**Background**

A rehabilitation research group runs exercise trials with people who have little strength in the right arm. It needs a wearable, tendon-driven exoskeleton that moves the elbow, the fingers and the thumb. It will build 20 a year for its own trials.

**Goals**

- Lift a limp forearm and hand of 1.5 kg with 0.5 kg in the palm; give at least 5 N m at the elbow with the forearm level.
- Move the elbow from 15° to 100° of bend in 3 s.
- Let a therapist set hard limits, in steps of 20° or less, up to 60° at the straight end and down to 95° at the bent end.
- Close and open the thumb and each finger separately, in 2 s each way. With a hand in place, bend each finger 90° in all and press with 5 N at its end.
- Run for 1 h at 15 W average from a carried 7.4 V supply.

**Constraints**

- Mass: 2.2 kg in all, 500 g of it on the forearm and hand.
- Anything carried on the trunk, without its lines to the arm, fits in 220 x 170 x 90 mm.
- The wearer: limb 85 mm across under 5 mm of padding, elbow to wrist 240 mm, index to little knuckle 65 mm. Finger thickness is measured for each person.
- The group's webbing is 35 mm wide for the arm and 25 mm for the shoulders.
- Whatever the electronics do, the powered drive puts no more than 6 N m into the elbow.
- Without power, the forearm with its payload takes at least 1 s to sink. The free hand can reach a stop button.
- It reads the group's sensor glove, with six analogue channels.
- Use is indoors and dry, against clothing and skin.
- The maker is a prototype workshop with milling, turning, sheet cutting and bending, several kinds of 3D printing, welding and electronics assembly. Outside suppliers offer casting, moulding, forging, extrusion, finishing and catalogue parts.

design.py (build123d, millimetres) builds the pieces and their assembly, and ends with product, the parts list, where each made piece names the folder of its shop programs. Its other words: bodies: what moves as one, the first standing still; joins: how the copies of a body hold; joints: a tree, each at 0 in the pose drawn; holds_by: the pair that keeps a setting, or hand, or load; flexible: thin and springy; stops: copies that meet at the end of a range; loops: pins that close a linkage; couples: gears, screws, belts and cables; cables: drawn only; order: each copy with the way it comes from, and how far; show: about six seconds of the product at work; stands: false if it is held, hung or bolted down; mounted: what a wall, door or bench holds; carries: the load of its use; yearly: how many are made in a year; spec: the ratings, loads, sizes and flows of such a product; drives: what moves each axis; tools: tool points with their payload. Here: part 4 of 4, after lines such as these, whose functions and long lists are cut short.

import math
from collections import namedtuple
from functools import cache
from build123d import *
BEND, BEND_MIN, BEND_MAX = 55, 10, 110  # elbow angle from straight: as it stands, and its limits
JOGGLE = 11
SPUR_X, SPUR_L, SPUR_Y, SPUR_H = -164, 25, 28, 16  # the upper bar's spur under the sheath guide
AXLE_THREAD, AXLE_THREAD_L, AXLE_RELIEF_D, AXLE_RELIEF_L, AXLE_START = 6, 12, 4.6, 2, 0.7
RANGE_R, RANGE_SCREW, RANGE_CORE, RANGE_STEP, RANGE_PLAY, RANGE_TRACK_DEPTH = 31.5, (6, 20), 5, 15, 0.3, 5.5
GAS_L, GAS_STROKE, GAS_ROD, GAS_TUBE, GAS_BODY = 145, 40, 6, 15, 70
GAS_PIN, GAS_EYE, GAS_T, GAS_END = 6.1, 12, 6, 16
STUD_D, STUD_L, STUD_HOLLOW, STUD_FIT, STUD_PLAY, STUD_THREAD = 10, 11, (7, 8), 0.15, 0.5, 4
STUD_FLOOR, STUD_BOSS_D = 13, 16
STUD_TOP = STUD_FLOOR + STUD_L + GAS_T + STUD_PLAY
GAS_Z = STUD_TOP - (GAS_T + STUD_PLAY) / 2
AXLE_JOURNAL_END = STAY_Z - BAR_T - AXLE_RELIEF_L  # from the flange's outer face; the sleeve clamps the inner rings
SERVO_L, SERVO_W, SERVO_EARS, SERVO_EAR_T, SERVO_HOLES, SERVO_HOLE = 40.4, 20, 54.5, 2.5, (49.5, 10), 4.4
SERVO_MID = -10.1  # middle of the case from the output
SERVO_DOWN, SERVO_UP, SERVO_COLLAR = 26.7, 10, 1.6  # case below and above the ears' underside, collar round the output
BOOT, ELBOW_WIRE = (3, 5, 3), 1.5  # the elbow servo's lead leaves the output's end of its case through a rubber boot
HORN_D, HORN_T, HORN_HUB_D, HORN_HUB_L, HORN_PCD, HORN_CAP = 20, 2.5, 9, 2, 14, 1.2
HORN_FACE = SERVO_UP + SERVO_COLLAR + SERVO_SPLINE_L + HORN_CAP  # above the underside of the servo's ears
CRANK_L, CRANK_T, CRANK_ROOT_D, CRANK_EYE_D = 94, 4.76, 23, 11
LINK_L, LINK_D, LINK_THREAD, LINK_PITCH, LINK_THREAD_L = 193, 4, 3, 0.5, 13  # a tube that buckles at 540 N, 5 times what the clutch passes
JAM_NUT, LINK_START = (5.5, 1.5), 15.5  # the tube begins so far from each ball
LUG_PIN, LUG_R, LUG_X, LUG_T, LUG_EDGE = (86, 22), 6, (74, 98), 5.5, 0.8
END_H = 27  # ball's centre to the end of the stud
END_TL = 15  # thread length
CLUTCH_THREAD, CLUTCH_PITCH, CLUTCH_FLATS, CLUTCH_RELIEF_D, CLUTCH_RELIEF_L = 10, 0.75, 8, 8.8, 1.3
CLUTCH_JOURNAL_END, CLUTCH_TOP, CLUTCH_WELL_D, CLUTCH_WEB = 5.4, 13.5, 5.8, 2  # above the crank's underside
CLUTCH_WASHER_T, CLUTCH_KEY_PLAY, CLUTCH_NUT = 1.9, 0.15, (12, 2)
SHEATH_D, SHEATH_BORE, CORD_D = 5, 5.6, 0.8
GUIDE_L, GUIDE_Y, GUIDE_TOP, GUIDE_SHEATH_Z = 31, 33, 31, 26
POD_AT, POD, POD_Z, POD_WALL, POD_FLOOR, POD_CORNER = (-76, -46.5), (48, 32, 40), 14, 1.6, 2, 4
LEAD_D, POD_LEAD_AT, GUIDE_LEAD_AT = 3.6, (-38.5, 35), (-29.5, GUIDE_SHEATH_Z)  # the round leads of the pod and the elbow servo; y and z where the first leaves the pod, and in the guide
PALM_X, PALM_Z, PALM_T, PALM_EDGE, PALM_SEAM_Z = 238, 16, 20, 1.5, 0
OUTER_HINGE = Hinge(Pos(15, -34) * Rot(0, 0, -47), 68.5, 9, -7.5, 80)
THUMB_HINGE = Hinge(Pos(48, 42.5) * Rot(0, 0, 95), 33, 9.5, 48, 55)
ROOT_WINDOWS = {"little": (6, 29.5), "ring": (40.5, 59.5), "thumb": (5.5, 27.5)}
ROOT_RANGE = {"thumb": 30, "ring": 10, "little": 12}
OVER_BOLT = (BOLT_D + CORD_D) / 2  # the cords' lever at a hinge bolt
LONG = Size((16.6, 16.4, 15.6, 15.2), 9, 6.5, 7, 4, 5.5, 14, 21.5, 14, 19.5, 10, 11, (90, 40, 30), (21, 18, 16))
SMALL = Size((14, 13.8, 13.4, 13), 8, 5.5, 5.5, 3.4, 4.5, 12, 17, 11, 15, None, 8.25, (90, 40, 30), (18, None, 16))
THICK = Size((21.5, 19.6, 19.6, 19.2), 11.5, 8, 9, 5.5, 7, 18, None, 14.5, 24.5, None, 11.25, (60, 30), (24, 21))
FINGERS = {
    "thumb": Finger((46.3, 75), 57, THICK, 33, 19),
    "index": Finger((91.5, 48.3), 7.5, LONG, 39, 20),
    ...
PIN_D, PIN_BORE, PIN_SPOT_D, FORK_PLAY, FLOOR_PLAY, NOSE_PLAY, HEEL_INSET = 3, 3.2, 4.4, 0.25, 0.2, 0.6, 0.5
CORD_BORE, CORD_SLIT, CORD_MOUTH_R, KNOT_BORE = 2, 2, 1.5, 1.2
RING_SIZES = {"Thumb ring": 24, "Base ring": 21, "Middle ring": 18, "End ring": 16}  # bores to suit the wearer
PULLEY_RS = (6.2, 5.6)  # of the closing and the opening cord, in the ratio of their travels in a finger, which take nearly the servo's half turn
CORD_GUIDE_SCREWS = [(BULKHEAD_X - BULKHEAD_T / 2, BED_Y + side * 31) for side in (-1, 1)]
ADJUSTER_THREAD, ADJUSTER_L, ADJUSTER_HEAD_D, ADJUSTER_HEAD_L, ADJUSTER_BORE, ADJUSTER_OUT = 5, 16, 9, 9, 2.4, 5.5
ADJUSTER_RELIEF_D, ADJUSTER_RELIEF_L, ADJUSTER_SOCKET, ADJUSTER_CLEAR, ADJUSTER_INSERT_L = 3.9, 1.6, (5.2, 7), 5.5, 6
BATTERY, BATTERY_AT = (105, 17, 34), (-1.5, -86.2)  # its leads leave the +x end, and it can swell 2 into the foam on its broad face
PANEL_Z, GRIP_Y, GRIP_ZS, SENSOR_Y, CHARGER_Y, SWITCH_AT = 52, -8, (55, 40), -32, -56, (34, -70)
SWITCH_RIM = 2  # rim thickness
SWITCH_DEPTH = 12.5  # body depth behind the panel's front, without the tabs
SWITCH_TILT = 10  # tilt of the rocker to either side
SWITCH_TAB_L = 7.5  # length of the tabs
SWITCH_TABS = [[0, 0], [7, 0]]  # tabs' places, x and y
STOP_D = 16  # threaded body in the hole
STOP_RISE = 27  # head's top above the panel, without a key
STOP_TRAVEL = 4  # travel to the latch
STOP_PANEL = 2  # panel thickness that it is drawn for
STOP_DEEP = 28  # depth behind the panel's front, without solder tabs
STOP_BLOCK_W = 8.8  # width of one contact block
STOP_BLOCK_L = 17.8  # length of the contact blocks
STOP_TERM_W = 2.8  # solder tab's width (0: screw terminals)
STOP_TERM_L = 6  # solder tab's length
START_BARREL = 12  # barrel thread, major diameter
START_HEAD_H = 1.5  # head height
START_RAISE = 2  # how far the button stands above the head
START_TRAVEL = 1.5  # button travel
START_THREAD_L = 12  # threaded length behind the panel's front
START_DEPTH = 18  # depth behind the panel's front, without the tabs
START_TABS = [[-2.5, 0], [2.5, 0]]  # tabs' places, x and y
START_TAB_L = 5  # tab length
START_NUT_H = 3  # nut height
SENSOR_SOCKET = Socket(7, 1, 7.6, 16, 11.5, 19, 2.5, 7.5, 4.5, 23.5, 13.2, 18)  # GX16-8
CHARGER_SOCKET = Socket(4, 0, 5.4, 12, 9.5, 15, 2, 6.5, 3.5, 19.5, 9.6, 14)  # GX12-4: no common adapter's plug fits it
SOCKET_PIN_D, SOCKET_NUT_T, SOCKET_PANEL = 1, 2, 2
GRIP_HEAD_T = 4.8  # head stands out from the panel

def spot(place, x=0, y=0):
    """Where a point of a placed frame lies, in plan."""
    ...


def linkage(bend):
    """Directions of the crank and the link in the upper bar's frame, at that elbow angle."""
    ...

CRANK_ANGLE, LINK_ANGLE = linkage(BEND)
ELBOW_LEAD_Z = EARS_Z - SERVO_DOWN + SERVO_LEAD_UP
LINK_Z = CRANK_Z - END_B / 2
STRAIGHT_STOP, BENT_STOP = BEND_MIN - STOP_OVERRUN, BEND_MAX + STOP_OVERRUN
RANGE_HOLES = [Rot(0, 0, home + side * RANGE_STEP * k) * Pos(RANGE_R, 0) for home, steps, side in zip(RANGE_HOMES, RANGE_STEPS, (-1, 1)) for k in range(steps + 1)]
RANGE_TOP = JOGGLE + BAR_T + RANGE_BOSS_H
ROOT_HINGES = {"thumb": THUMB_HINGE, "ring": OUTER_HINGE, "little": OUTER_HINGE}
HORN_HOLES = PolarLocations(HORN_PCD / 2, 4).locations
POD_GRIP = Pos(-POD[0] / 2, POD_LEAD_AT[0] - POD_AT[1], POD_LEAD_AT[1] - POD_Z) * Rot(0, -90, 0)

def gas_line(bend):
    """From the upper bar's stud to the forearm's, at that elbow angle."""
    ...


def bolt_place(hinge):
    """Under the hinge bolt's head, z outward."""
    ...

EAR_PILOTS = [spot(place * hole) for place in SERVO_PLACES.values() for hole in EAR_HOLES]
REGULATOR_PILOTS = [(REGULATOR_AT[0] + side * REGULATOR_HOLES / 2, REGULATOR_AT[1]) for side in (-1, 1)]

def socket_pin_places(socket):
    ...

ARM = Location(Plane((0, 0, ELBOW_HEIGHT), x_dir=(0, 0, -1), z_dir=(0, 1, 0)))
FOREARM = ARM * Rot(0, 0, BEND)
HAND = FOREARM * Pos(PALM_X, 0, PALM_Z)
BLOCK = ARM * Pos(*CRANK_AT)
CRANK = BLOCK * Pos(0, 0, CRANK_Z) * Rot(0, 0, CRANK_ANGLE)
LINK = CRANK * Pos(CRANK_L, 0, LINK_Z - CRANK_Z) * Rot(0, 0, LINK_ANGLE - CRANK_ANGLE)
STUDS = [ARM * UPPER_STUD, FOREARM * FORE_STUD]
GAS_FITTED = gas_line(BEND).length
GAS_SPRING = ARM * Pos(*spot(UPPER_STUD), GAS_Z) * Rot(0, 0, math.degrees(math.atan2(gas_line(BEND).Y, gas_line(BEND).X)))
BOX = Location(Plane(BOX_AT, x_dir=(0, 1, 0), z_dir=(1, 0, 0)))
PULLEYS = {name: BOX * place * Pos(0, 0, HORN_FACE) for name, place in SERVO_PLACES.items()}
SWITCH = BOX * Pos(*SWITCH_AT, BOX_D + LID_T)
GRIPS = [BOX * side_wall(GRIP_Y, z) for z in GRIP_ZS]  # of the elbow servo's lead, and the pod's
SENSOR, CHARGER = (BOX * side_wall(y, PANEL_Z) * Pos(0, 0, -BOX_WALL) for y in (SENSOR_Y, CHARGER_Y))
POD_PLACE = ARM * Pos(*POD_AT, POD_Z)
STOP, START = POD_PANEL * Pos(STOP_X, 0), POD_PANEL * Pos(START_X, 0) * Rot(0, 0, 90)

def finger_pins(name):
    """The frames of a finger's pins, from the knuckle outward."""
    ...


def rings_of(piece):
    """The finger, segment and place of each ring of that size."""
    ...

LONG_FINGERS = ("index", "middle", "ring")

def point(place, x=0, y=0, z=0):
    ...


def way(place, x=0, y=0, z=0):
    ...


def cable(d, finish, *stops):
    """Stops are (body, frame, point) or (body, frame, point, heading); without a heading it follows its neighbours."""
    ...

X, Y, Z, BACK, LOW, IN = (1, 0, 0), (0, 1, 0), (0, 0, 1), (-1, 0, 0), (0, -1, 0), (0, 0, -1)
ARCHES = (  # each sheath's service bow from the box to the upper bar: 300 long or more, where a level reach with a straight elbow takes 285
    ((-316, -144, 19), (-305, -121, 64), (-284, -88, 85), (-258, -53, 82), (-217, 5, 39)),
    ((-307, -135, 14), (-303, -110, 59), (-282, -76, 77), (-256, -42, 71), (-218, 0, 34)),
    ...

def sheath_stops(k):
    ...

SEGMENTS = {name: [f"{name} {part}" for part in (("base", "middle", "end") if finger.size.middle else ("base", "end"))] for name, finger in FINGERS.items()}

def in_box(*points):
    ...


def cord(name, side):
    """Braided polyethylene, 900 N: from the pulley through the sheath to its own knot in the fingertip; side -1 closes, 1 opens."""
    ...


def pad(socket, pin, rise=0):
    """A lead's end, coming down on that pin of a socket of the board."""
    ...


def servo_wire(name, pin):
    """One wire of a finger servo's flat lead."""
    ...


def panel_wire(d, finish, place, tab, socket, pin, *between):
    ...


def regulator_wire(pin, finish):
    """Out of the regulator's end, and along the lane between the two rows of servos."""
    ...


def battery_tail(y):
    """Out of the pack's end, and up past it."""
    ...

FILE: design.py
def battery_wire(pin, finish):
    y = BATTERY_AT[1] + 2.2 + 3.5 * (pin - 1)
    return cable(3.4, finish, *battery_tail(y), ("frame", BOX, (50, y + 6, 44 - 3.5 * pin), BACK), *in_box((38 - 5 * pin, -63 + pin, 38 - pin)), pad("battery", pin, 12), pad("battery", pin))


def socket_cup(place, socket, pin):
    return "frame", place, (*spot(socket_pin_places(socket)[pin - 1]), -socket.back - socket.cup), IN


def socket_wire(d, finish, place, socket, name, pin, *between):
    return cable(d, finish, socket_cup(place, socket, pin), *in_box(*between), pad(name, pin, 8), pad(name, pin))


# The main switch's wires are long enough to lay the lid aside
SWITCH_LOOP = ((24, -72, 47.5), (0, -76, 49), (-14, -70, 51), (0, -63, 48), (32, -62, 36))
lid_loop = lambda points, pin: [(x, y + 1.5 * (pin - 1), z) for x, y, z in points]


def along_sheath(k):
    """The two round leads are tied behind the little finger's sheath, from the upper bar to their strain reliefs."""
    behind = Pos(0, -5 * (2 - k), 6.5 * (2 - k))
    return [*[("frame", ARM * behind, at) for at in (*ARCHES[4][3::-1], (-264, -156 + 6 * k, 0))], ("frame", GRIPS[k], (0, 0, GRIP_HEAD_T + 2), IN), ("frame", GRIPS[k], (0, 0, -12), IN)]


ELBOW_LEAD = [  # sleeved from the bar's outer face on
    ("frame", BLOCK, (15, -26, 18), LOW), ("frame", BLOCK, (14, -48, 18.5)), ("frame", BLOCK, (4, -72, 22)), ("frame", ARM, (-204, -62, 42)), ("frame", ARM, (-212, -92, 76)),
    *along_sheath(0), *in_box((40, -18, 50), (20, -24, 41), (-12, -30, 31)), pad("elbow", 2, 13),
]
POD_LEAD = [
    ("frame", POD_PLACE * POD_GRIP, (0, 0, -9), Z), ("frame", POD_PLACE * POD_GRIP, (0, 0, GRIP_HEAD_T + 2), Z),
    *[("frame", ARM, (SPUR_X + side * GUIDE_L / 2, *GUIDE_LEAD_AT), BACK) for side in (1, -1)], ("frame", ARM, (-203, -41, 39)), ("frame", ARM, (-213, -76, 70)),
    *along_sheath(1),
]


def elbow_wire(pin):
    """From the servo's boot round the end of its block."""
    end, aside = SERVO_MID + SERVO_L / 2 + BOOT[0], (pin - 2) * ELBOW_WIRE
    return cable(ELBOW_WIRE, "black plastic", ("frame", BLOCK, (end, aside, ELBOW_LEAD_Z), X), ("frame", BLOCK, (end + 5, aside - 6, ELBOW_LEAD_Z + 2)),
                 ("frame", BLOCK, (16.5 + aside, -13.5, 8), Z), *ELBOW_LEAD, pad("elbow", pin))


def button_wire(finish, place, tab, socket, pin, *between):
    """One core of the pod's lead, from a button's tab to the board."""
    return cable(1.2, finish, ("frame", place, tab, IN), *[("frame", POD_PLACE, at) for at in between], *POD_LEAD,
                 *in_box((47, -16 if socket == "start" else -32, 32)), pad(socket, pin, 8), pad(socket, pin))


# Supply: two-cell pack, 7.4 V, with its protection board, to socket "battery" (XT60) and a 20 A fuse; 19.6 A at the instant when every servo stalls.
# Logic rail: 7.4 V, 0.3 A, through a 1.5 A fuse and the rocker switch (socket "switch") to the controller, which makes 5 V for the sensors and the shunt's amplifier.
# Drive rail: 7.4 V, behind the 20 A relay. Its coil runs through the stop button (socket "stop") and the controller's enable output.
# Elbow servo: drive rail, 2.9 A at most in a lift, 4.5 A when the clutch slips and 9 A at stall, through a 4 A resettable fuse and a shunt, and its pulse,
# by the three-core lead to socket "elbow" (10 A). An amplifier reads its shunt at 0.4 V an ampere, and the controller stops it when it has drawn 3.5 A for a second.
# Finger rail: 6 V, 12 A, from the 15 A regulator (four wires to socket "regulator"). Each finger servo, 2.3 A at stall, has its flat lead and socket,
# a 1.6 A resettable fuse and a shunt. The controller reads the six shunts and backs a finger off at 1.3 A, which is 161 N of cord.
# Each servo holds its own driver and potentiometer; there are no brakes or fans. When the drive rail drops, the gas spring and its damper take the forearm.
# Stop and start buttons: by the pod's four-core lead to sockets "stop" and "start". Start runs the stored exercise, and is needed again after every stop.
# The three two-pin plugs are of three series, so that none fits another's socket: "switch" JST XH, "stop" JST XA with a latch, "start" JST PH.
# Charger: its own 8.4 V, 1 A unit, to socket "charger"; it reads the pack's thermistor on the fourth pin, and a link in its plug holds the relay open.
# Flexion sensors: six analogue inputs with 5 V and ground, from the panel socket to socket "sensors"
CABLES = [
    *[cable(SHEATH_D, "#5a5a5a plastic", *sheath_stops(k)) for k in range(5)],
    *[cord(name, side) for name in FINGERS for side in (-1, 1)],
    cable(LEAD_D, "#5a5a5a plastic", *ELBOW_LEAD),
    *[elbow_wire(pin) for pin in (1, 2, 3)],
    cable(LEAD_D, "#5a5a5a plastic", *POD_LEAD),
    *[button_wire("yellow plastic", STOP, (STOP_BLOCK_W / 2, side * (STOP_BLOCK_L / 2 - 0.8 * STOP_TERM_W), -STOP_DEEP - STOP_TERM_L), "stop", pin, (9, 3 + side * 4, POD_FLOOR + 1.5), (0, 7 + side * 2, 13))
      for pin, side in ((1, -1), (2, 1))],
    *[button_wire("green plastic", START, (x, y, -START_DEPTH - START_TAB_L), "start", pin, (-9, x - 3, 10), (-2, x + 1, 11), (-6, x + 6, 17)) for pin, (x, y) in enumerate(START_TABS, 1)],
    *[servo_wire(name, pin) for name in FINGERS for pin in (1, 2, 3)],
    *[regulator_wire(pin, finish) for pin, finish in enumerate(("red plastic", "black plastic", "black plastic", "red plastic"), 1)],
    battery_wire(1, "black plastic"), battery_wire(2, "red plastic"),
    cable(1, "white plastic", *battery_tail(BATTERY_AT[1] - 0.3), *in_box((56, -82, 46), (48, -68, 52), (49, -58, 53)), (*socket_cup(CHARGER, CHARGER_SOCKET, 4)[:3], Z)),
    *[panel_wire(1.4, "red plastic", SWITCH, (x, y, -SWITCH_DEPTH - SWITCH_TAB_L), "switch", pin, *lid_loop(SWITCH_LOOP, pin)) for pin, (x, y) in enumerate(SWITCH_TABS, 1)],
    *[socket_wire(1.4, finish, CHARGER, CHARGER_SOCKET, "charger", pin, (41 + 2 * pin, CHARGER_Y - pin, 45)) for pin, finish in enumerate(("blue plastic", "black plastic", "red plastic"), 1)],
    *[socket_wire(1, "grey plastic", SENSOR, SENSOR_SOCKET, "sensors", pin) for pin in range(1, 9)],
]


# ---- The product

def copies(name, first, last=None):
    return [f"{name}-{k}" for k in (range(first, last + 1) if last else range(1, first + 1))]


def made(name, material, finish, **more):
    return {name: {"folder": name.lower().replace(" ", "_"), "material": material, "finish": finish, **more}}


def thread(male, d, pitch, start, end):
    return {"male": male, "d": d, "pitch": pitch, "from": list(start), "to": list(end)}


def bought_socket(name, sold_as, socket, grams):
    shell, insert, pins, nut = grams
    return {
        f"{name} shell": {"bought": sold_as, "material": "zinc alloy, nickel plated", "finish": "nickel", "grams": shell, "threads": [thread(True, socket.thread, 1, (0, 0, 0), (0, 0, socket.front))]},
        f"{name} insert": {"bought": sold_as, "material": "phenolic", "finish": "black plastic", "grams": insert},
        f"{name} pins": {"bought": sold_as, "material": "brass, silver plated", "finish": "brass", "grams": pins},
        f"{name} nut": {"bought": sold_as, "material": "brass, nickel plated", "finish": "nickel", "grams": nut,
                        "threads": [thread(False, socket.thread, 1, (0, 0, SOCKET_PANEL), (0, 0, SOCKET_PANEL + SOCKET_NUT_T))]},
    }


def hinge(name, on, moves, place, axis, limits=None, **more):
    return {"name": name, "type": "hinge", "on": on, "moves": moves, "at": point(place), "axis": way(place, *axis), **({"range": limits} if limits else {}), **more}


def put(names, place=ARM, side=Z, travel=20):
    return {"put": [names] if isinstance(names, str) else names, "from": way(place, *side), "travel": travel}


def cord_taken(size, before, bend):
    """What the closing cord gives at one joint: it spans straight between two rounded mouths, so its lever grows as the joint bends."""
    behind, ahead, below = before + CORD_MOUTH_R, size.reach + CORD_MOUTH_R, size.arm + CORD_BORE / 2 + CORD_MOUTH_R
    span = math.dist((-behind, -below), spot(Rot(0, 0, -bend), ahead, -below))
    return behind + ahead - span - (CORD_MOUTH_R + CORD_D / 2) * math.radians(bend)


def pulley_turn(name):
    """Degrees of the pulley for the cord that a whole finger takes."""
    size = FINGERS[name].size
    knuckle, *outer = size.ranges
    cord_length = cord_taken(size, size.neck, knuckle) + sum(cord_taken(size, size.reach, bend) for bend in outer)
    return round((math.degrees(cord_length) + OVER_BOLT * ROOT_RANGE.get(name, 0)) / PULLEY_RS[0])


BLACK, BLUE, BEIGE, GREY, DARK, LIGHT = "#2a2a2a plastic", "#04648e plastic", "#bcaca2 plastic", "#5c5c5c plastic", "#4a4a4a plastic", "#c8c8c8 plastic"
ELBOW_SERVO_NAME = "hobby servo, standard 40 x 20 x 38, brushless, steel gears, soft start, 7.4 V, 9 A, 9 N m"
FINGER_SERVO_NAME = "hobby servo standard 60 g, digital, 180 deg, 2 N m"
STOP_NAME = "emergency stop button 16 mm, 30 mm head, twist release, 1 NC"
SWITCH_NAME = "rectangular rocker switch 21 x 15, cut-out 19.2 x 13, 1-pole, 6 A"
SENSOR_NAME = "GX aviation connector, 16 mm panel socket, 8 pins, 125 V, 5 A"
CHARGER_NAME = "GX aviation connector, 12 mm panel socket, 4 pins, 125 V, 5 A"
GAS_NAME = "gas spring with eyes 6/15, stroke 40, length 145, 150 N, damped over its stroke: 50 N going in and 15 N going out at 25 mm/s"
ROD_END_NAME = "rod end M3, male, right-hand, bore 3, 1.7 kN"
START_NAME = "panel push button 12 mm, momentary, raised, 2 A"
OUTPUT_THREAD = [thread(False, 3, 0.5, (0, 0, HORN_FACE - HORN_CAP), (0, 0, SERVO_UP + SERVO_COLLAR - 1))]

PARTS = {  # each finger's segments, cap, pins and root block
    "thumb": (["Thumb base-1", "Thumb end-1"], "Thumb tip-1", copies("Thumb pin", 2), "Thumb block-1"),
    **{name: ([f"{name.capitalize()} base-1", f"Finger middle-{k}", f"Finger end-{k}"], f"Finger tip-{k}", copies("Finger pin", 3 * k - 2, 3 * k),
              "Ring finger block-1" if name == "ring" else None) for k, name in enumerate(LONG_FINGERS, 1)},
    "little": (["Little base-1", "Little middle-1", "Little end-1"], "Little tip-1", copies("Little pin", 3), "Little finger block-1"),
}
RINGS = [(f"{piece}-{k}", name, segment) for piece in RING_SIZES for k, (name, segment, _) in enumerate(rings_of(piece), 1)]
FORK_OF_PIN = (0, 0, 1)  # the segment whose fork grips each pin


def finger_bodies(k, name):
    segments, cap, pins, block = PARTS[name]
    bodies = {body: [segment, *[pin for pin, n in zip(pins, FORK_OF_PIN) if n == i], *[ring for ring, of, n in RINGS if (of, n) == (name, i)]]
              for i, (body, segment) in enumerate(zip(SEGMENTS[name], segments))}
    bodies[SEGMENTS[name][-1]].append(cap)
    pulley = [f"Finger servo output-{k}", f"Servo horn-{k}", f"Horn screw-{k}", f"Pulley-{k}", *copies("Pulley screw", 2 * k - 1, 2 * k), *copies("Cord screw", 2 * k - 1, 2 * k)]
    return {**({f"{name} root": [block]} if block else {}), **bodies, f"{name} pulley": pulley}


def finger_joints(name):
    root = f"{name} root" if name in ROOT_HINGES else "forearm"
    joints = [hinge(f"{name} pulley", "frame", f"{name} pulley", PULLEYS[name], Z, [0, pulley_turn(name)])]
    if name in ROOT_HINGES:
        joints.append(hinge(root, "forearm", root, HAND * ROOT_HINGES[name].place * Pos(0, sum(ROOT_WINDOWS[name]) / 2), Y, [0, ROOT_RANGE[name]]))
    return joints + [hinge(body, on, body, pin, Y, [0, limit]) for body, on, pin, limit in zip(SEGMENTS[name], [root, *SEGMENTS[name]], finger_pins(name), FINGERS[name].size.ranges)]


def finger_stops(name):
    """Every hinge of a finger butts when straight, and on its heel when bent."""
    segments, _, _, block = PARTS[name]
    chain = ["Palm-1", *([block] if block else []), *segments]
    return [{"joint": joint["name"], "at": end, "between": [outer, inner]} for joint, inner, outer in zip(finger_joints(name)[1:], chain, chain[1:]) for end in joint["range"]]


def finger_couples(name):
    # One cord bends all of a finger's joints, and what the finger meets shares out its travel
    pulley, *joints = finger_joints(name)
    return [{"follows": joint["name"], "drive": pulley["name"], "ratio": joint["range"][1] / pulley_turn(name), "cable": True} for joint in joints]


def finger_steps(name):
    """The finger is built aside, then pinned to its knuckle."""
    segments, cap, pins, _ = PARTS[name]
    frame = finger_pins(name)[0]
    steps = [{"put": [segments[0]]}]
    for segment, pin in zip(segments[1:], pins[1:]):
        steps += [put(segment, frame, X), put(pin, frame, Y, 25)]
    steps += [put([ring for ring, of, _ in RINGS if of == name], frame, IN, 15), put(cap, frame, X, 10)]
    return [{"group": name, "steps": steps}, put(f"@{name}", frame, X, 25), put(pins[0], frame, LOW if name == "middle" else Y, 22)]


def root_steps(name):
    return [{"group": f"{name} on its block", "steps": [{"put": [PARTS[name][3]]}, *finger_steps(name)]}, put(f"@{name} on its block", HAND, Z, 30)]


ELBOW_RANGE = [STRAIGHT_STOP - BEND, BENT_STOP - BEND]
CRANK_RANGE = [round(linkage(bend)[0] - CRANK_ANGLE, 1) for bend in (BEND_MIN, BEND_MAX)]
grip = lambda share: {f"{name} pulley": round(share * pulley_turn(name) * (0.6 if name == "thumb" else 1)) for name in FINGERS}

product = {
    "name": "Tendon-driven elbow and hand exoskeleton",
    "yearly": 20,
    "pieces": {
        **made("Upper bar", "PA12", BLACK),
        **made("Forearm bar", "PA12", BLACK, threads=[thread(False, RANGE_SCREW[0], 1, (*spot(at), RANGE_TOP), (*spot(at), JOGGLE)) for at in RANGE_HOLES]),
        **made("Upper holder", "PA12", BLUE), **made("Forearm holder", "PA12", BLUE),
        **made("Servo block", "PA12", GREY), **made("Nut bar", "PA12", BEIGE),
        **made("Sheath guide", "PA12", BLACK), **made("Wrist connector", "PA12", BLACK),
        **made("Button pod", "PA12", BLACK), **made("Pod lid", "PA12", "#e0b400 plastic"),
        **made("Elbow axle", "stainless steel 303", "stainless steel", threads=[thread(True, AXLE_THREAD, 1, (0, 0, AXLE_JOURNAL_END + AXLE_RELIEF_L), (0, 0, AXLE_JOURNAL_END + AXLE_THREAD_L))]),
        **made("Bearing housing", "aluminium 6061-T6", "aluminium"), **made("Bearing spacer", "stainless steel 303", "stainless steel"),
        **made("Thrust washer", "acetal (POM)", "black plastic"),
        **made("Axle sleeve", "stainless steel 303", "stainless steel"), **made("Spring stay", "aluminium 5052-H32", "aluminium"),
        **made("Spring stud", "stainless steel 303", "stainless steel", threads=[thread(False, STUD_THREAD, 0.7, (0, 0, STUD_TOP - STUD_FLOOR), (0, 0, STUD_HOLLOW[1]))]),
        **made("Crank", "aluminium 5052-H32", "#bcaca2 paint", threads=[thread(False, LINK_THREAD, LINK_PITCH, (CRANK_L, 0, 0), (CRANK_L, 0, CRANK_T))]),
        **made("Clutch hub", "stainless steel 303", "stainless steel", threads=[thread(True, CLUTCH_THREAD, CLUTCH_PITCH, (0, 0, CLUTCH_JOURNAL_END + CLUTCH_RELIEF_L), (0, 0, CLUTCH_TOP))]),
        **made("Clutch washer", "stainless steel 304", "stainless steel"), **made("Lug bush", "stainless steel 303", "stainless steel"),
        **made("Link rod", "stainless steel 304", "stainless steel",
               threads=[thread(False, LINK_THREAD, LINK_PITCH, (x, 0, 0), (x + LINK_THREAD_L, 0, 0)) for x in (LINK_START, LINK_L - LINK_START - LINK_THREAD_L)]),
        **made("Palm", "PA12", "#a8a8a8 plastic"),
        **{name: {**made(name, "PA12", DARK)[name], "folder": folder} for name, folder in (("Thumb block", "thumb_block"), ("Ring finger block", "ring_block"), ("Little finger block", "little_block"))},
        **{name: made(name, "PA12", LIGHT)[name] for name in ("Thumb base", "Index base", "Middle base", "Ring base", "Little base", "Finger middle", "Little middle",
                                                              "Thumb end", "Finger end", "Little end", "Thumb tip", "Finger tip", "Little tip")},
        **made("Thumb bolt", "aluminium 6061-T6", "dark grey anodised aluminium"), **made("Palm bolt", "aluminium 6061-T6", "dark grey anodised aluminium"),
        **{name: made(name, "PA12", DARK)[name] for name in RING_SIZES},
        **made("Box", "ASA", GREY), **made("Lid", "ASA", DARK), **made("Servo bed", "PA12", "white plastic"), **made("Battery clamp", "ASA", "white plastic"),
        **made("Cord guide", "PA12", "white plastic"), **made("Pulley", "PA12", "white plastic"),
        **made("Adjuster", "aluminium 6061-T6", "aluminium", threads=[thread(True, ADJUSTER_THREAD, 0.8, (0, 0, -ADJUSTER_L), (0, 0, -ADJUSTER_RELIEF_L))]),
        **made("Battery pad", "foam", "black foam"), **made("Controller board", "FR4", "green"),
        "Elbow servo case": {"bought": ELBOW_SERVO_NAME, "material": "aluminium", "finish": "#5c5c5c paint", "grams": 84},
        "Elbow servo output": {"bought": ELBOW_SERVO_NAME, "material": "steel", "finish": "steel", "grams": 1.2, "threads": OUTPUT_THREAD},
        "Finger servo case": {"bought": FINGER_SERVO_NAME, "material": "pa6, glass-filled", "finish": "black plastic", "grams": 58.8},
        "Finger servo output": {"bought": FINGER_SERVO_NAME, "material": "brass", "finish": "brass", "grams": 1.2, "threads": OUTPUT_THREAD},
        "Servo horn": {"bought": "round aluminium horn 20 mm, 25-tooth spline, 4 x M3 on 14", "material": "aluminium", "finish": "aluminium", "grams": 2.2,
                       "threads": [thread(False, 3, 0.5, (*spot(at), 0), (*spot(at), -HORN_T)) for at in HORN_HOLES]},
        "Link end": {"bought": ROD_END_NAME, "material": "zinc steel", "finish": "zinc steel", "grams": 3,
                     "threads": [thread(True, LINK_THREAD, LINK_PITCH, (0, 0, -END_H), (0, 0, END_TL - END_H))]},
        "Link ball": {"bought": ROD_END_NAME, "material": "bearing steel", "finish": "chrome", "grams": 1.5},
        # The gas spring is a wearing part: it is changed when its force has dropped by a fifth, with the elbow fully bent
        "Gas spring tube": {"bought": GAS_NAME, "material": "mild steel S235", "finish": "black paint", "grams": 45},
        "Gas spring rod": {"bought": GAS_NAME, "material": "steel C35", "finish": "chrome", "grams": 23},
        "Stay spacer": {"bought": "aluminium round spacer M4 x 5, plain, outside 8", "material": "aluminium", "finish": "aluminium", "grams": 0.48},
        "Clutch lining": {"bought": "friction disc for torque limiters 22 x 11 x 1, resin-bonded, dry friction 0.37", "material": "phenolic", "finish": "brown plastic", "grams": 0.55},
        "Clutch spring": {"bought": "disc spring DIN 2093 B, 20 x 10.2 x 0.8, 748 N", "material": "spring steel 51CrV4", "finish": "blackened steel", "grams": 1.46, "flexible": True},
        "Clutch nut": {"bought": "thin panel nut M10x0.75, hexagon 12, 2 thick, brass", "material": "brass", "finish": "nickel", "grams": 0.88,
                       "threads": [thread(False, CLUTCH_THREAD, CLUTCH_PITCH, (0, 0, 0), (0, 0, CLUTCH_NUT[1]))]},
        "Battery": {"bought": "lithium polymer battery pack 2S, 7.4 V, 2200 mAh, 20 A, with protection, balancer and thermistor, XT60 lead", "material": "lithium cell", "finish": "blue plastic", "grams": 120},
        "Regulator": {"bought": "step-down regulator module, 7.4 V to 6 V, 15 A, finned case, four leads", "material": "aluminium", "finish": "aluminium", "grams": 32},
        "Switch housing": {"bought": SWITCH_NAME, "material": "pa66", "finish": "black plastic", "grams": 2.8},
        "Switch rocker": {"bought": SWITCH_NAME, "material": "pa66", "finish": "black plastic", "grams": 0.9},
        "Stop body": {"bought": STOP_NAME, "material": "pa6", "finish": "black plastic", "grams": 5, "threads": [thread(True, STOP_D, 1, (0, 0, -9.5), (0, 0, -0.5))]},
        "Stop head": {"bought": STOP_NAME, "material": "pa6", "finish": "red plastic", "grams": 6},
        "Stop nut": {"bought": STOP_NAME, "material": "pa6", "finish": "grey plastic", "grams": 1.5, "threads": [thread(False, STOP_D, 1, (0, 0, -5.9), (0, 0, -2))]},
        "Stop contacts": {"bought": STOP_NAME, "material": "pa6", "finish": "grey plastic", "grams": 5},
        "Start body": {"bought": START_NAME, "material": "brass, nickel plated", "finish": "nickel", "grams": 5, "threads": [thread(True, START_BARREL, 0.75, (0, 0, 0), (0, 0, -START_THREAD_L))]},
        "Start button": {"bought": START_NAME, "material": "brass, nickel plated", "finish": "nickel", "grams": 0.8},
        "Start nut": {"bought": START_NAME, "material": "brass, nickel plated", "finish": "nickel", "grams": 1.1, "threads": [thread(False, START_BARREL, 0.75, (0, 0, -STOP_PANEL), (0, 0, -STOP_PANEL - START_NUT_H))]},
        **bought_socket("Sensor socket", SENSOR_NAME, SENSOR_SOCKET, (9.6, 1.2, 0.9, 1.4)),
        **bought_socket("Charger socket", CHARGER_NAME, CHARGER_SOCKET, (5, 0.6, 0.4, 0.9)),
        "Strain relief": {"bought": "strain relief bushing, hole 8 x 7.3, round cord 3.8", "material": "pa6", "finish": "black plastic", "grams": 0.54},
        **{name: {"bought": f"grooved pin {PIN_D} x {size.pin}, half-length taper grooves, stainless, ISO 8745", "material": "stainless steel", "finish": "stainless steel", "grams": round(0.055 * size.pin, 2)}
           for name, size in (("Thumb pin", THICK), ("Finger pin", LONG), ("Little pin", SMALL))},

        # The axle, stud, stay, hub, horn, crank, pulley and set screws go in with threadlocker
        **{name: {"bought": size} for name, size in {
            "Bearing inner ring": "BEARING 688", "Bearing outer ring": "BEARING 688", "Axle insert": "INSERT M3x4", "Axle screw": "ISO10642 M3x8",
            "Axle nut": "ISO7040 M6", "Holder insert": "INSERT M2.5x5",
            "Arm insert": "INSERT M3x5", "Block screw": "ISO10642 M3x10", "Guide screw": "ISO4762 M3x8", "Ear screw": "TAPPING 2.9x12",
            "Horn screw": "ISO7045 M3x8", "Hub screw": "ISO4762 M3x6", "Link washer": "ISO7089 M3", "Jam nut": "ISO4035 M3",
            "Lug nut": "ISO10511 M3", "Range screw": "ISO7380 M6x20",
            "Stud washer": "ISO7089 M4", "Stud screw": "ISO7380 M4x8", "Stay screw": "ISO7380 M4x12",
            "Wrist screw": "ISO10642 M3x8", "Palm screw": "ISO10642 M3x12",
            "Box insert": "INSERT M3x5", "Bed screw": "ISO10642 M3x12", "Tapping screw": "TAPPING 2.9x9.5",
            "Pulley screw": "ISO4762 M3x4", "Cord screw": "TAPPING 2.9x6.5", "Adjuster insert": "INSERT M5x6", "Adjuster nut": "ISO4035 M5", "Board screw": "ISO7045 M3x6",
            "Palm insert": "INSERT M3x4", "Set screw": "ISO4026 M3x6", "Clamp screw": "ISO10642 M3x8", "Lid screw": "ISO10642 M3x8",
            "Pod insert": "INSERT M3x5", "Pod screw": "ISO10642 M3x10", "Pod lid screw": "TAPPING 2.9x9.5"}.items()},
        **{name: {"bought": f"ISO7380 {size}", "finish": "stainless steel"} for name, size in (("Holder screw", "M2.5x8"), ("Crank screw", "M3x12"), ("Lug screw", "M3x20"))},
    },
    "bodies": {
        "frame": ["Upper bar-1"],
        "forearm": ["Forearm bar-1", "Bearing housing-1", *copies("Bearing outer ring", 2), *copies("Forearm holder", 2), *copies("Holder insert", 9, 16), *copies("Holder screw", 9, 16),
                    *copies("Arm insert", 7, 13), "Wrist connector-1", *copies("Wrist screw", 4), *copies("Palm screw", 3), "Palm-1", "Thumb bolt-1", "Palm bolt-1",
                    *copies("Palm insert", 2), *copies("Set screw", 2), *copies("Range screw", 2), "Spring stud-2", "Stud washer-1", "Stud screw-1",
                    "Lug bush-1", "Link ball-2", *copies("Link washer", 2, 3), "Lug screw-1", "Lug nut-1"],
        "crank": ["Crank-1", "Elbow servo output-1", "Clutch hub-1", "Hub screw-1", *copies("Clutch lining", 2), "Clutch washer-1", "Clutch spring-1", *copies("Clutch nut", 2),
                  "Link ball-1", "Link washer-1", "Crank screw-1"],
        "link": ["Link rod-1", *copies("Link end", 2), *copies("Jam nut", 2)],
        "spring tube": ["Gas spring tube-1"],
        "spring rod": ["Gas spring rod-1"],
        **{body: names for k, name in enumerate(FINGERS, 1) for body, names in finger_bodies(k, name).items()},
        "rocker": ["Switch rocker-1"],
        "stop head": ["Stop head-1"],
        "start head": ["Start button-1"],
    },
    "joins": [
        *[[insert, "Upper bar-1", "press"] for insert in copies("Axle insert", 4) + copies("Holder insert", 8) + copies("Arm insert", 6) + copies("Pod insert", 2)],
        *[[part, "Forearm bar-1", "press"] for part in copies("Holder insert", 9, 16) + copies("Arm insert", 7, 10)],
        *[[ring, "Bearing housing-1", "press"] for ring in copies("Bearing outer ring", 2)], ["Bearing housing-1", "Forearm bar-1", "glue"],
        *[[insert, "Palm-1", "press"] for insert in copies("Arm insert", 11, 13) + copies("Palm insert", 2)],
        *[[insert, "Box-1", "press"] for insert in copies("Box insert", 16)],
        ["Lug bush-1", "Forearm bar-1", "press"], ["Spring stud-1", "Upper bar-1", "glue"], ["Spring stud-2", "Forearm bar-1", "glue"],
        *[[insert, "Servo bed-1", "press"] for insert in copies("Adjuster insert", 5)],
        *[[pin, segments[n], "press"] for segments, _, pins, _ in PARTS.values() for pin, n in zip(pins, FORK_OF_PIN)],
        *[[cap, segments[-1], "glue"] for segments, cap, _, _ in PARTS.values()],
        *[[ring, PARTS[name][0][n], "glue"] for ring, name, n in RINGS],
        ["Battery pad-1", "Battery clamp-1", "glue"], ["Battery pad-2", "Box-1", "glue"],
        ["Switch housing-1", "Lid-1", "snap"], ["Strain relief-1", "Box-1", "snap"], ["Strain relief-2", "Box-1", "snap"], ["Strain relief-3", "Button pod-1", "snap"],
        *[[f"{name} socket insert-1", f"{name} socket shell-1", "crimp"] for name in ("Sensor", "Charger")],
    ],
    "joints": [
        hinge("elbow", "frame", "forearm", ARM * Pos(0, 0, JOGGLE), Z, ELBOW_RANGE),
        hinge("crank", "frame", "crank", CRANK, Z, CRANK_RANGE),
        hinge("link", "crank", "link", LINK, Z),
        hinge("spring tube", "frame", "spring tube", GAS_SPRING, Z),
        {"name": "spring rod", "type": "slide", "on": "spring tube", "moves": "spring rod", "at": point(GAS_SPRING, GAS_END + GAS_BODY), "axis": way(GAS_SPRING, *X),
         "range": [round(gas_line(bend).length - GAS_FITTED, 1) for bend in (STRAIGHT_STOP, BENT_STOP)]},
        *[joint for name in FINGERS for joint in finger_joints(name)],
        hinge("main switch", "frame", "rocker", SWITCH * Pos(0, 0, SWITCH_RIM / 2), Y, [0, 2 * SWITCH_TILT], holds_by=["Switch rocker-1", "Switch housing-1"]),
        {"name": "stop button", "type": "slide", "on": "frame", "moves": "stop head", "at": point(STOP, 0, 0, STOP_RISE), "axis": way(STOP, *IN), "range": [0, STOP_TRAVEL],
         "holds_by": ["Stop head-1", "Stop body-1"]},
        {"name": "start button", "type": "slide", "on": "frame", "moves": "start head", "at": point(START, 0, 0, START_HEAD_H + START_RAISE), "axis": way(START, *IN), "range": [0, START_TRAVEL],
         "holds_by": ["Start button-1", "Start body-1"]},
    ],
    "stops": [{"joint": "elbow", "at": end, "between": ["Forearm bar-1", "Upper bar-1"]} for end in ELBOW_RANGE] + [stop for name in FINGERS for stop in finger_stops(name)],
    "loops": [{"between": ["link", "forearm"], "type": "ball", "at": point(FOREARM, *LUG_PIN, LINK_Z), "axis": way(ARM, *Z)},
              {"between": ["spring rod", "forearm"], "at": point(STUDS[1], 0, 0, GAS_Z), "axis": way(ARM, *Z)}],
    "couples": [couple for name in FINGERS for couple in finger_couples(name)],
    "drives": [
        # With the gas spring, a limp forearm of 1.5 kg and the payload ask 2.3 N m of the elbow servo in a hold, 2.9 in a lift, and 1.4 rms in exercise
        {"joint": "crank", "by": ["Elbow servo case-1", "Elbow servo output-1"], "rated": 3, "peak": 9, "speed": 200},
        *[{"joint": f"{name} pulley", "by": [f"Finger servo case-{k}", f"Finger servo output-{k}"], "rated": 0.6, "peak": 1.8, "speed": 330} for k, name in enumerate(FINGERS, 1)],
    ],
    "tools": [{"on": "Palm-1", "at": point(HAND, 45, 10, -PALM_T / 2), "payload_kg": 0.5}],
    "cables": CABLES,
    "order": [
        {"put": ["Upper bar-1"]},
        put(copies("Holder insert", 8), ARM, IN), put(copies("Axle insert", 4) + copies("Arm insert", 6) + copies("Pod insert", 2)),
        put("Spring stud-1"), put("Elbow axle-1"), put(copies("Axle screw", 4)), put("Thrust washer-1", travel=30),
        {"group": "forearm", "steps": [
            {"put": ["Forearm bar-1"]}, put(copies("Holder insert", 9, 16), ARM, IN), put(copies("Arm insert", 7, 10)), put("Lug bush-1"), put("Spring stud-2"),
            {"group": "bearings", "steps": [{"put": ["Bearing housing-1"]}, put(["Bearing inner ring-1", "Bearing outer ring-1"], ARM, IN),
                                            put("Bearing spacer-1"), put(["Bearing inner ring-2", "Bearing outer ring-2"])]},
            put("@bearings")]},
        put("@forearm", travel=45), put("Axle sleeve-1", travel=30), put(copies("Range screw", 2), travel=30),
        put(copies("Upper holder", 2) + copies("Forearm holder", 2), ARM, IN), put(copies("Holder screw", 16), ARM, IN),
        put("Sheath guide-1"), put(copies("Guide screw", 2), travel=30),
        put("Button pod-1"), put(copies("Pod screw", 2)), put("Strain relief-3", ARM, BACK),
        {"group": "buttons", "steps": [{"put": ["Pod lid-1"]}, put(["Start body-1", "Start button-1"], travel=30), put("Start nut-1", ARM, IN, 25),
                                       put(["Stop body-1", "Stop head-1"]), put("Stop nut-1", ARM, IN), put("Stop contacts-1", ARM, IN)]},
        put("@buttons", travel=40), put(copies("Pod lid screw", 2), travel=35),
        put(["Gas spring tube-1", "Gas spring rod-1"], travel=70), put("Stud washer-1"), put("Stud screw-1"),
        put("Stay spacer-1"), put("Spring stay-1", travel=55), put("Stay screw-1"), put("Axle nut-1"),
        {"group": "elbow servo", "steps": [
            {"put": ["Servo block-1"]}, put(["Elbow servo case-1", "Elbow servo output-1"], travel=35), put("Nut bar-1", ARM, X), put("Nut bar-2", ARM, BACK), put(copies("Ear screw", 4))]},
        put("@elbow servo", travel=35), put(copies("Block screw", 4)),
        put("Wrist connector-1"), put(copies("Wrist screw", 4), travel=30),
        {"group": "hand", "steps": [
            {"put": ["Palm-1"]}, put(copies("Arm insert", 11, 13) + copies("Palm insert", 2)), *finger_steps("index"), *finger_steps("middle"),
            *root_steps("ring"), *root_steps("little"), put("Palm bolt-1", HAND * bolt_place(OUTER_HINGE), Z, 85),
            *root_steps("thumb"), put("Thumb bolt-1", HAND * bolt_place(THUMB_HINGE), Z, 60), put(copies("Set screw", 2))]},
        put("@hand", ARM, IN, 40), put(copies("Palm screw", 3)),
        {"group": "crank and link", "steps": [
            {"put": ["Link rod-1"]},
            *[step for k, side in ((1, BACK), (2, X)) for step in (
                {"group": f"rod end {k}", "steps": [{"put": [f"Link end-{k}", f"Link ball-{k}"]}, put(f"Jam nut-{k}", LINK, X if side is BACK else BACK)]},
                put(f"@rod end {k}", LINK, side))],
            put("Crank-1"), put("Link washer-1", ARM, IN), put("Crank screw-1", ARM, IN)]},
        put("Clutch hub-1"), put("Hub screw-1"), put("Clutch lining-1"), put("@crank and link", travel=25),
        put("Clutch lining-2"), put("Clutch washer-1"), put("Clutch spring-1"), put("Clutch nut-1"), put("Clutch nut-2"),
        put("Link washer-3", FOREARM, Y), put("Lug nut-1", FOREARM, Y), put("Link washer-2"), put("Lug screw-1", travel=25),
        {"group": "box", "steps": [
            {"put": ["Box-1"]}, put(copies("Box insert", 16), BOX, Z, 75),
            put("Controller board-1", BOX, Z, 75), put(copies("Board screw", 6), BOX, Z, 75),
            put("Battery pad-2", BOX, Z, 75), put("Battery-1", BOX, Z, 75),
            {"group": "clamp", "steps": [{"put": ["Battery clamp-1"]}, put("Battery pad-1", BOX, IN)]},
            put("@clamp", BOX, Z, 45), put(copies("Clamp screw", 2), BOX, Z, 45),
            {"group": "finger drive", "steps": [
                {"put": ["Servo bed-1"]}, put(copies("Adjuster insert", 5), BOX, X),
                *[put([f"Finger servo case-{k}", f"Finger servo output-{k}"], BOX, Z, 35) for k in range(1, 6)],
                put("Regulator-1", BOX), put("Cord guide-1", BOX, Z, 25), put(copies("Tapping screw", len(EAR_PILOTS + REGULATOR_PILOTS + CORD_GUIDE_SCREWS)), BOX, Z, 45),
                put(copies("Servo horn", 5), BOX), put(copies("Pulley screw", 10), BOX), put(copies("Pulley", 5), BOX), put(copies("Horn screw", 5), BOX, Z, 25),
                put(copies("Cord screw", 10), BOX)]},
            put("@finger drive", BOX, Z, 75), put(copies("Bed screw", 4), BOX, Z, 55),
            *[step for k in range(1, 6) for step in (
                {"group": f"adjuster {k}", "steps": [{"put": [f"Adjuster-{k}"]}, put(f"Adjuster nut-{k}", BOX, BACK)]}, put(f"@adjuster {k}", BOX, X))],
            *[step for name in ("Sensor", "Charger") for step in (
                put([f"{name} socket {part}-1" for part in ("shell", "insert", "pins")], BOX, BACK, 15), put(f"{name} socket nut-1", BOX, X))],
            put(copies("Strain relief", 2), BOX, X),
            {"group": "lid", "steps": [{"put": ["Lid-1"]}, put(["Switch housing-1", "Switch rocker-1"], BOX, Z, 25)]},
            put("@lid", BOX, Z, 40), put(copies("Lid screw", 4), BOX)]},
        put("@box", BOX, Z, 50),
    ],
    "show": [
        {"move": {"crank": CRANK_RANGE[0]}, "seconds": 1.2},
        {"move": grip(0.9), "seconds": 1.2},
        {"move": {"crank": CRANK_RANGE[1]}, "seconds": 2},
        {"move": grip(0), "seconds": 1},
        {"move": {"crank": 0}, "seconds": 1.2},
    ],
    "carries": [{"on": [*copies("Forearm holder", 2), "Palm-1"], "newtons": 20}],  # a limp forearm of 1.5 kg, and the payload in its hand
    "stands": False,
    "mounted": [*copies("Upper holder", 2), "Box-1"],
    "spec": {
        "grams": 1650,
        "volts": 7.4, "watts": 15, "run_hours": 1,
        "work": [{"drive": "crank", "by": "motor", "out": "elbow", "travel": BEND_MAX - BEND_MIN, "newtons": 5000, "rated": 3000}],
        "loads": [{"joint": "elbow", "newton_metres": 5}, {"on": "Palm-1", "newtons": 5, "way": [0, 0, -1]}],
    },
}
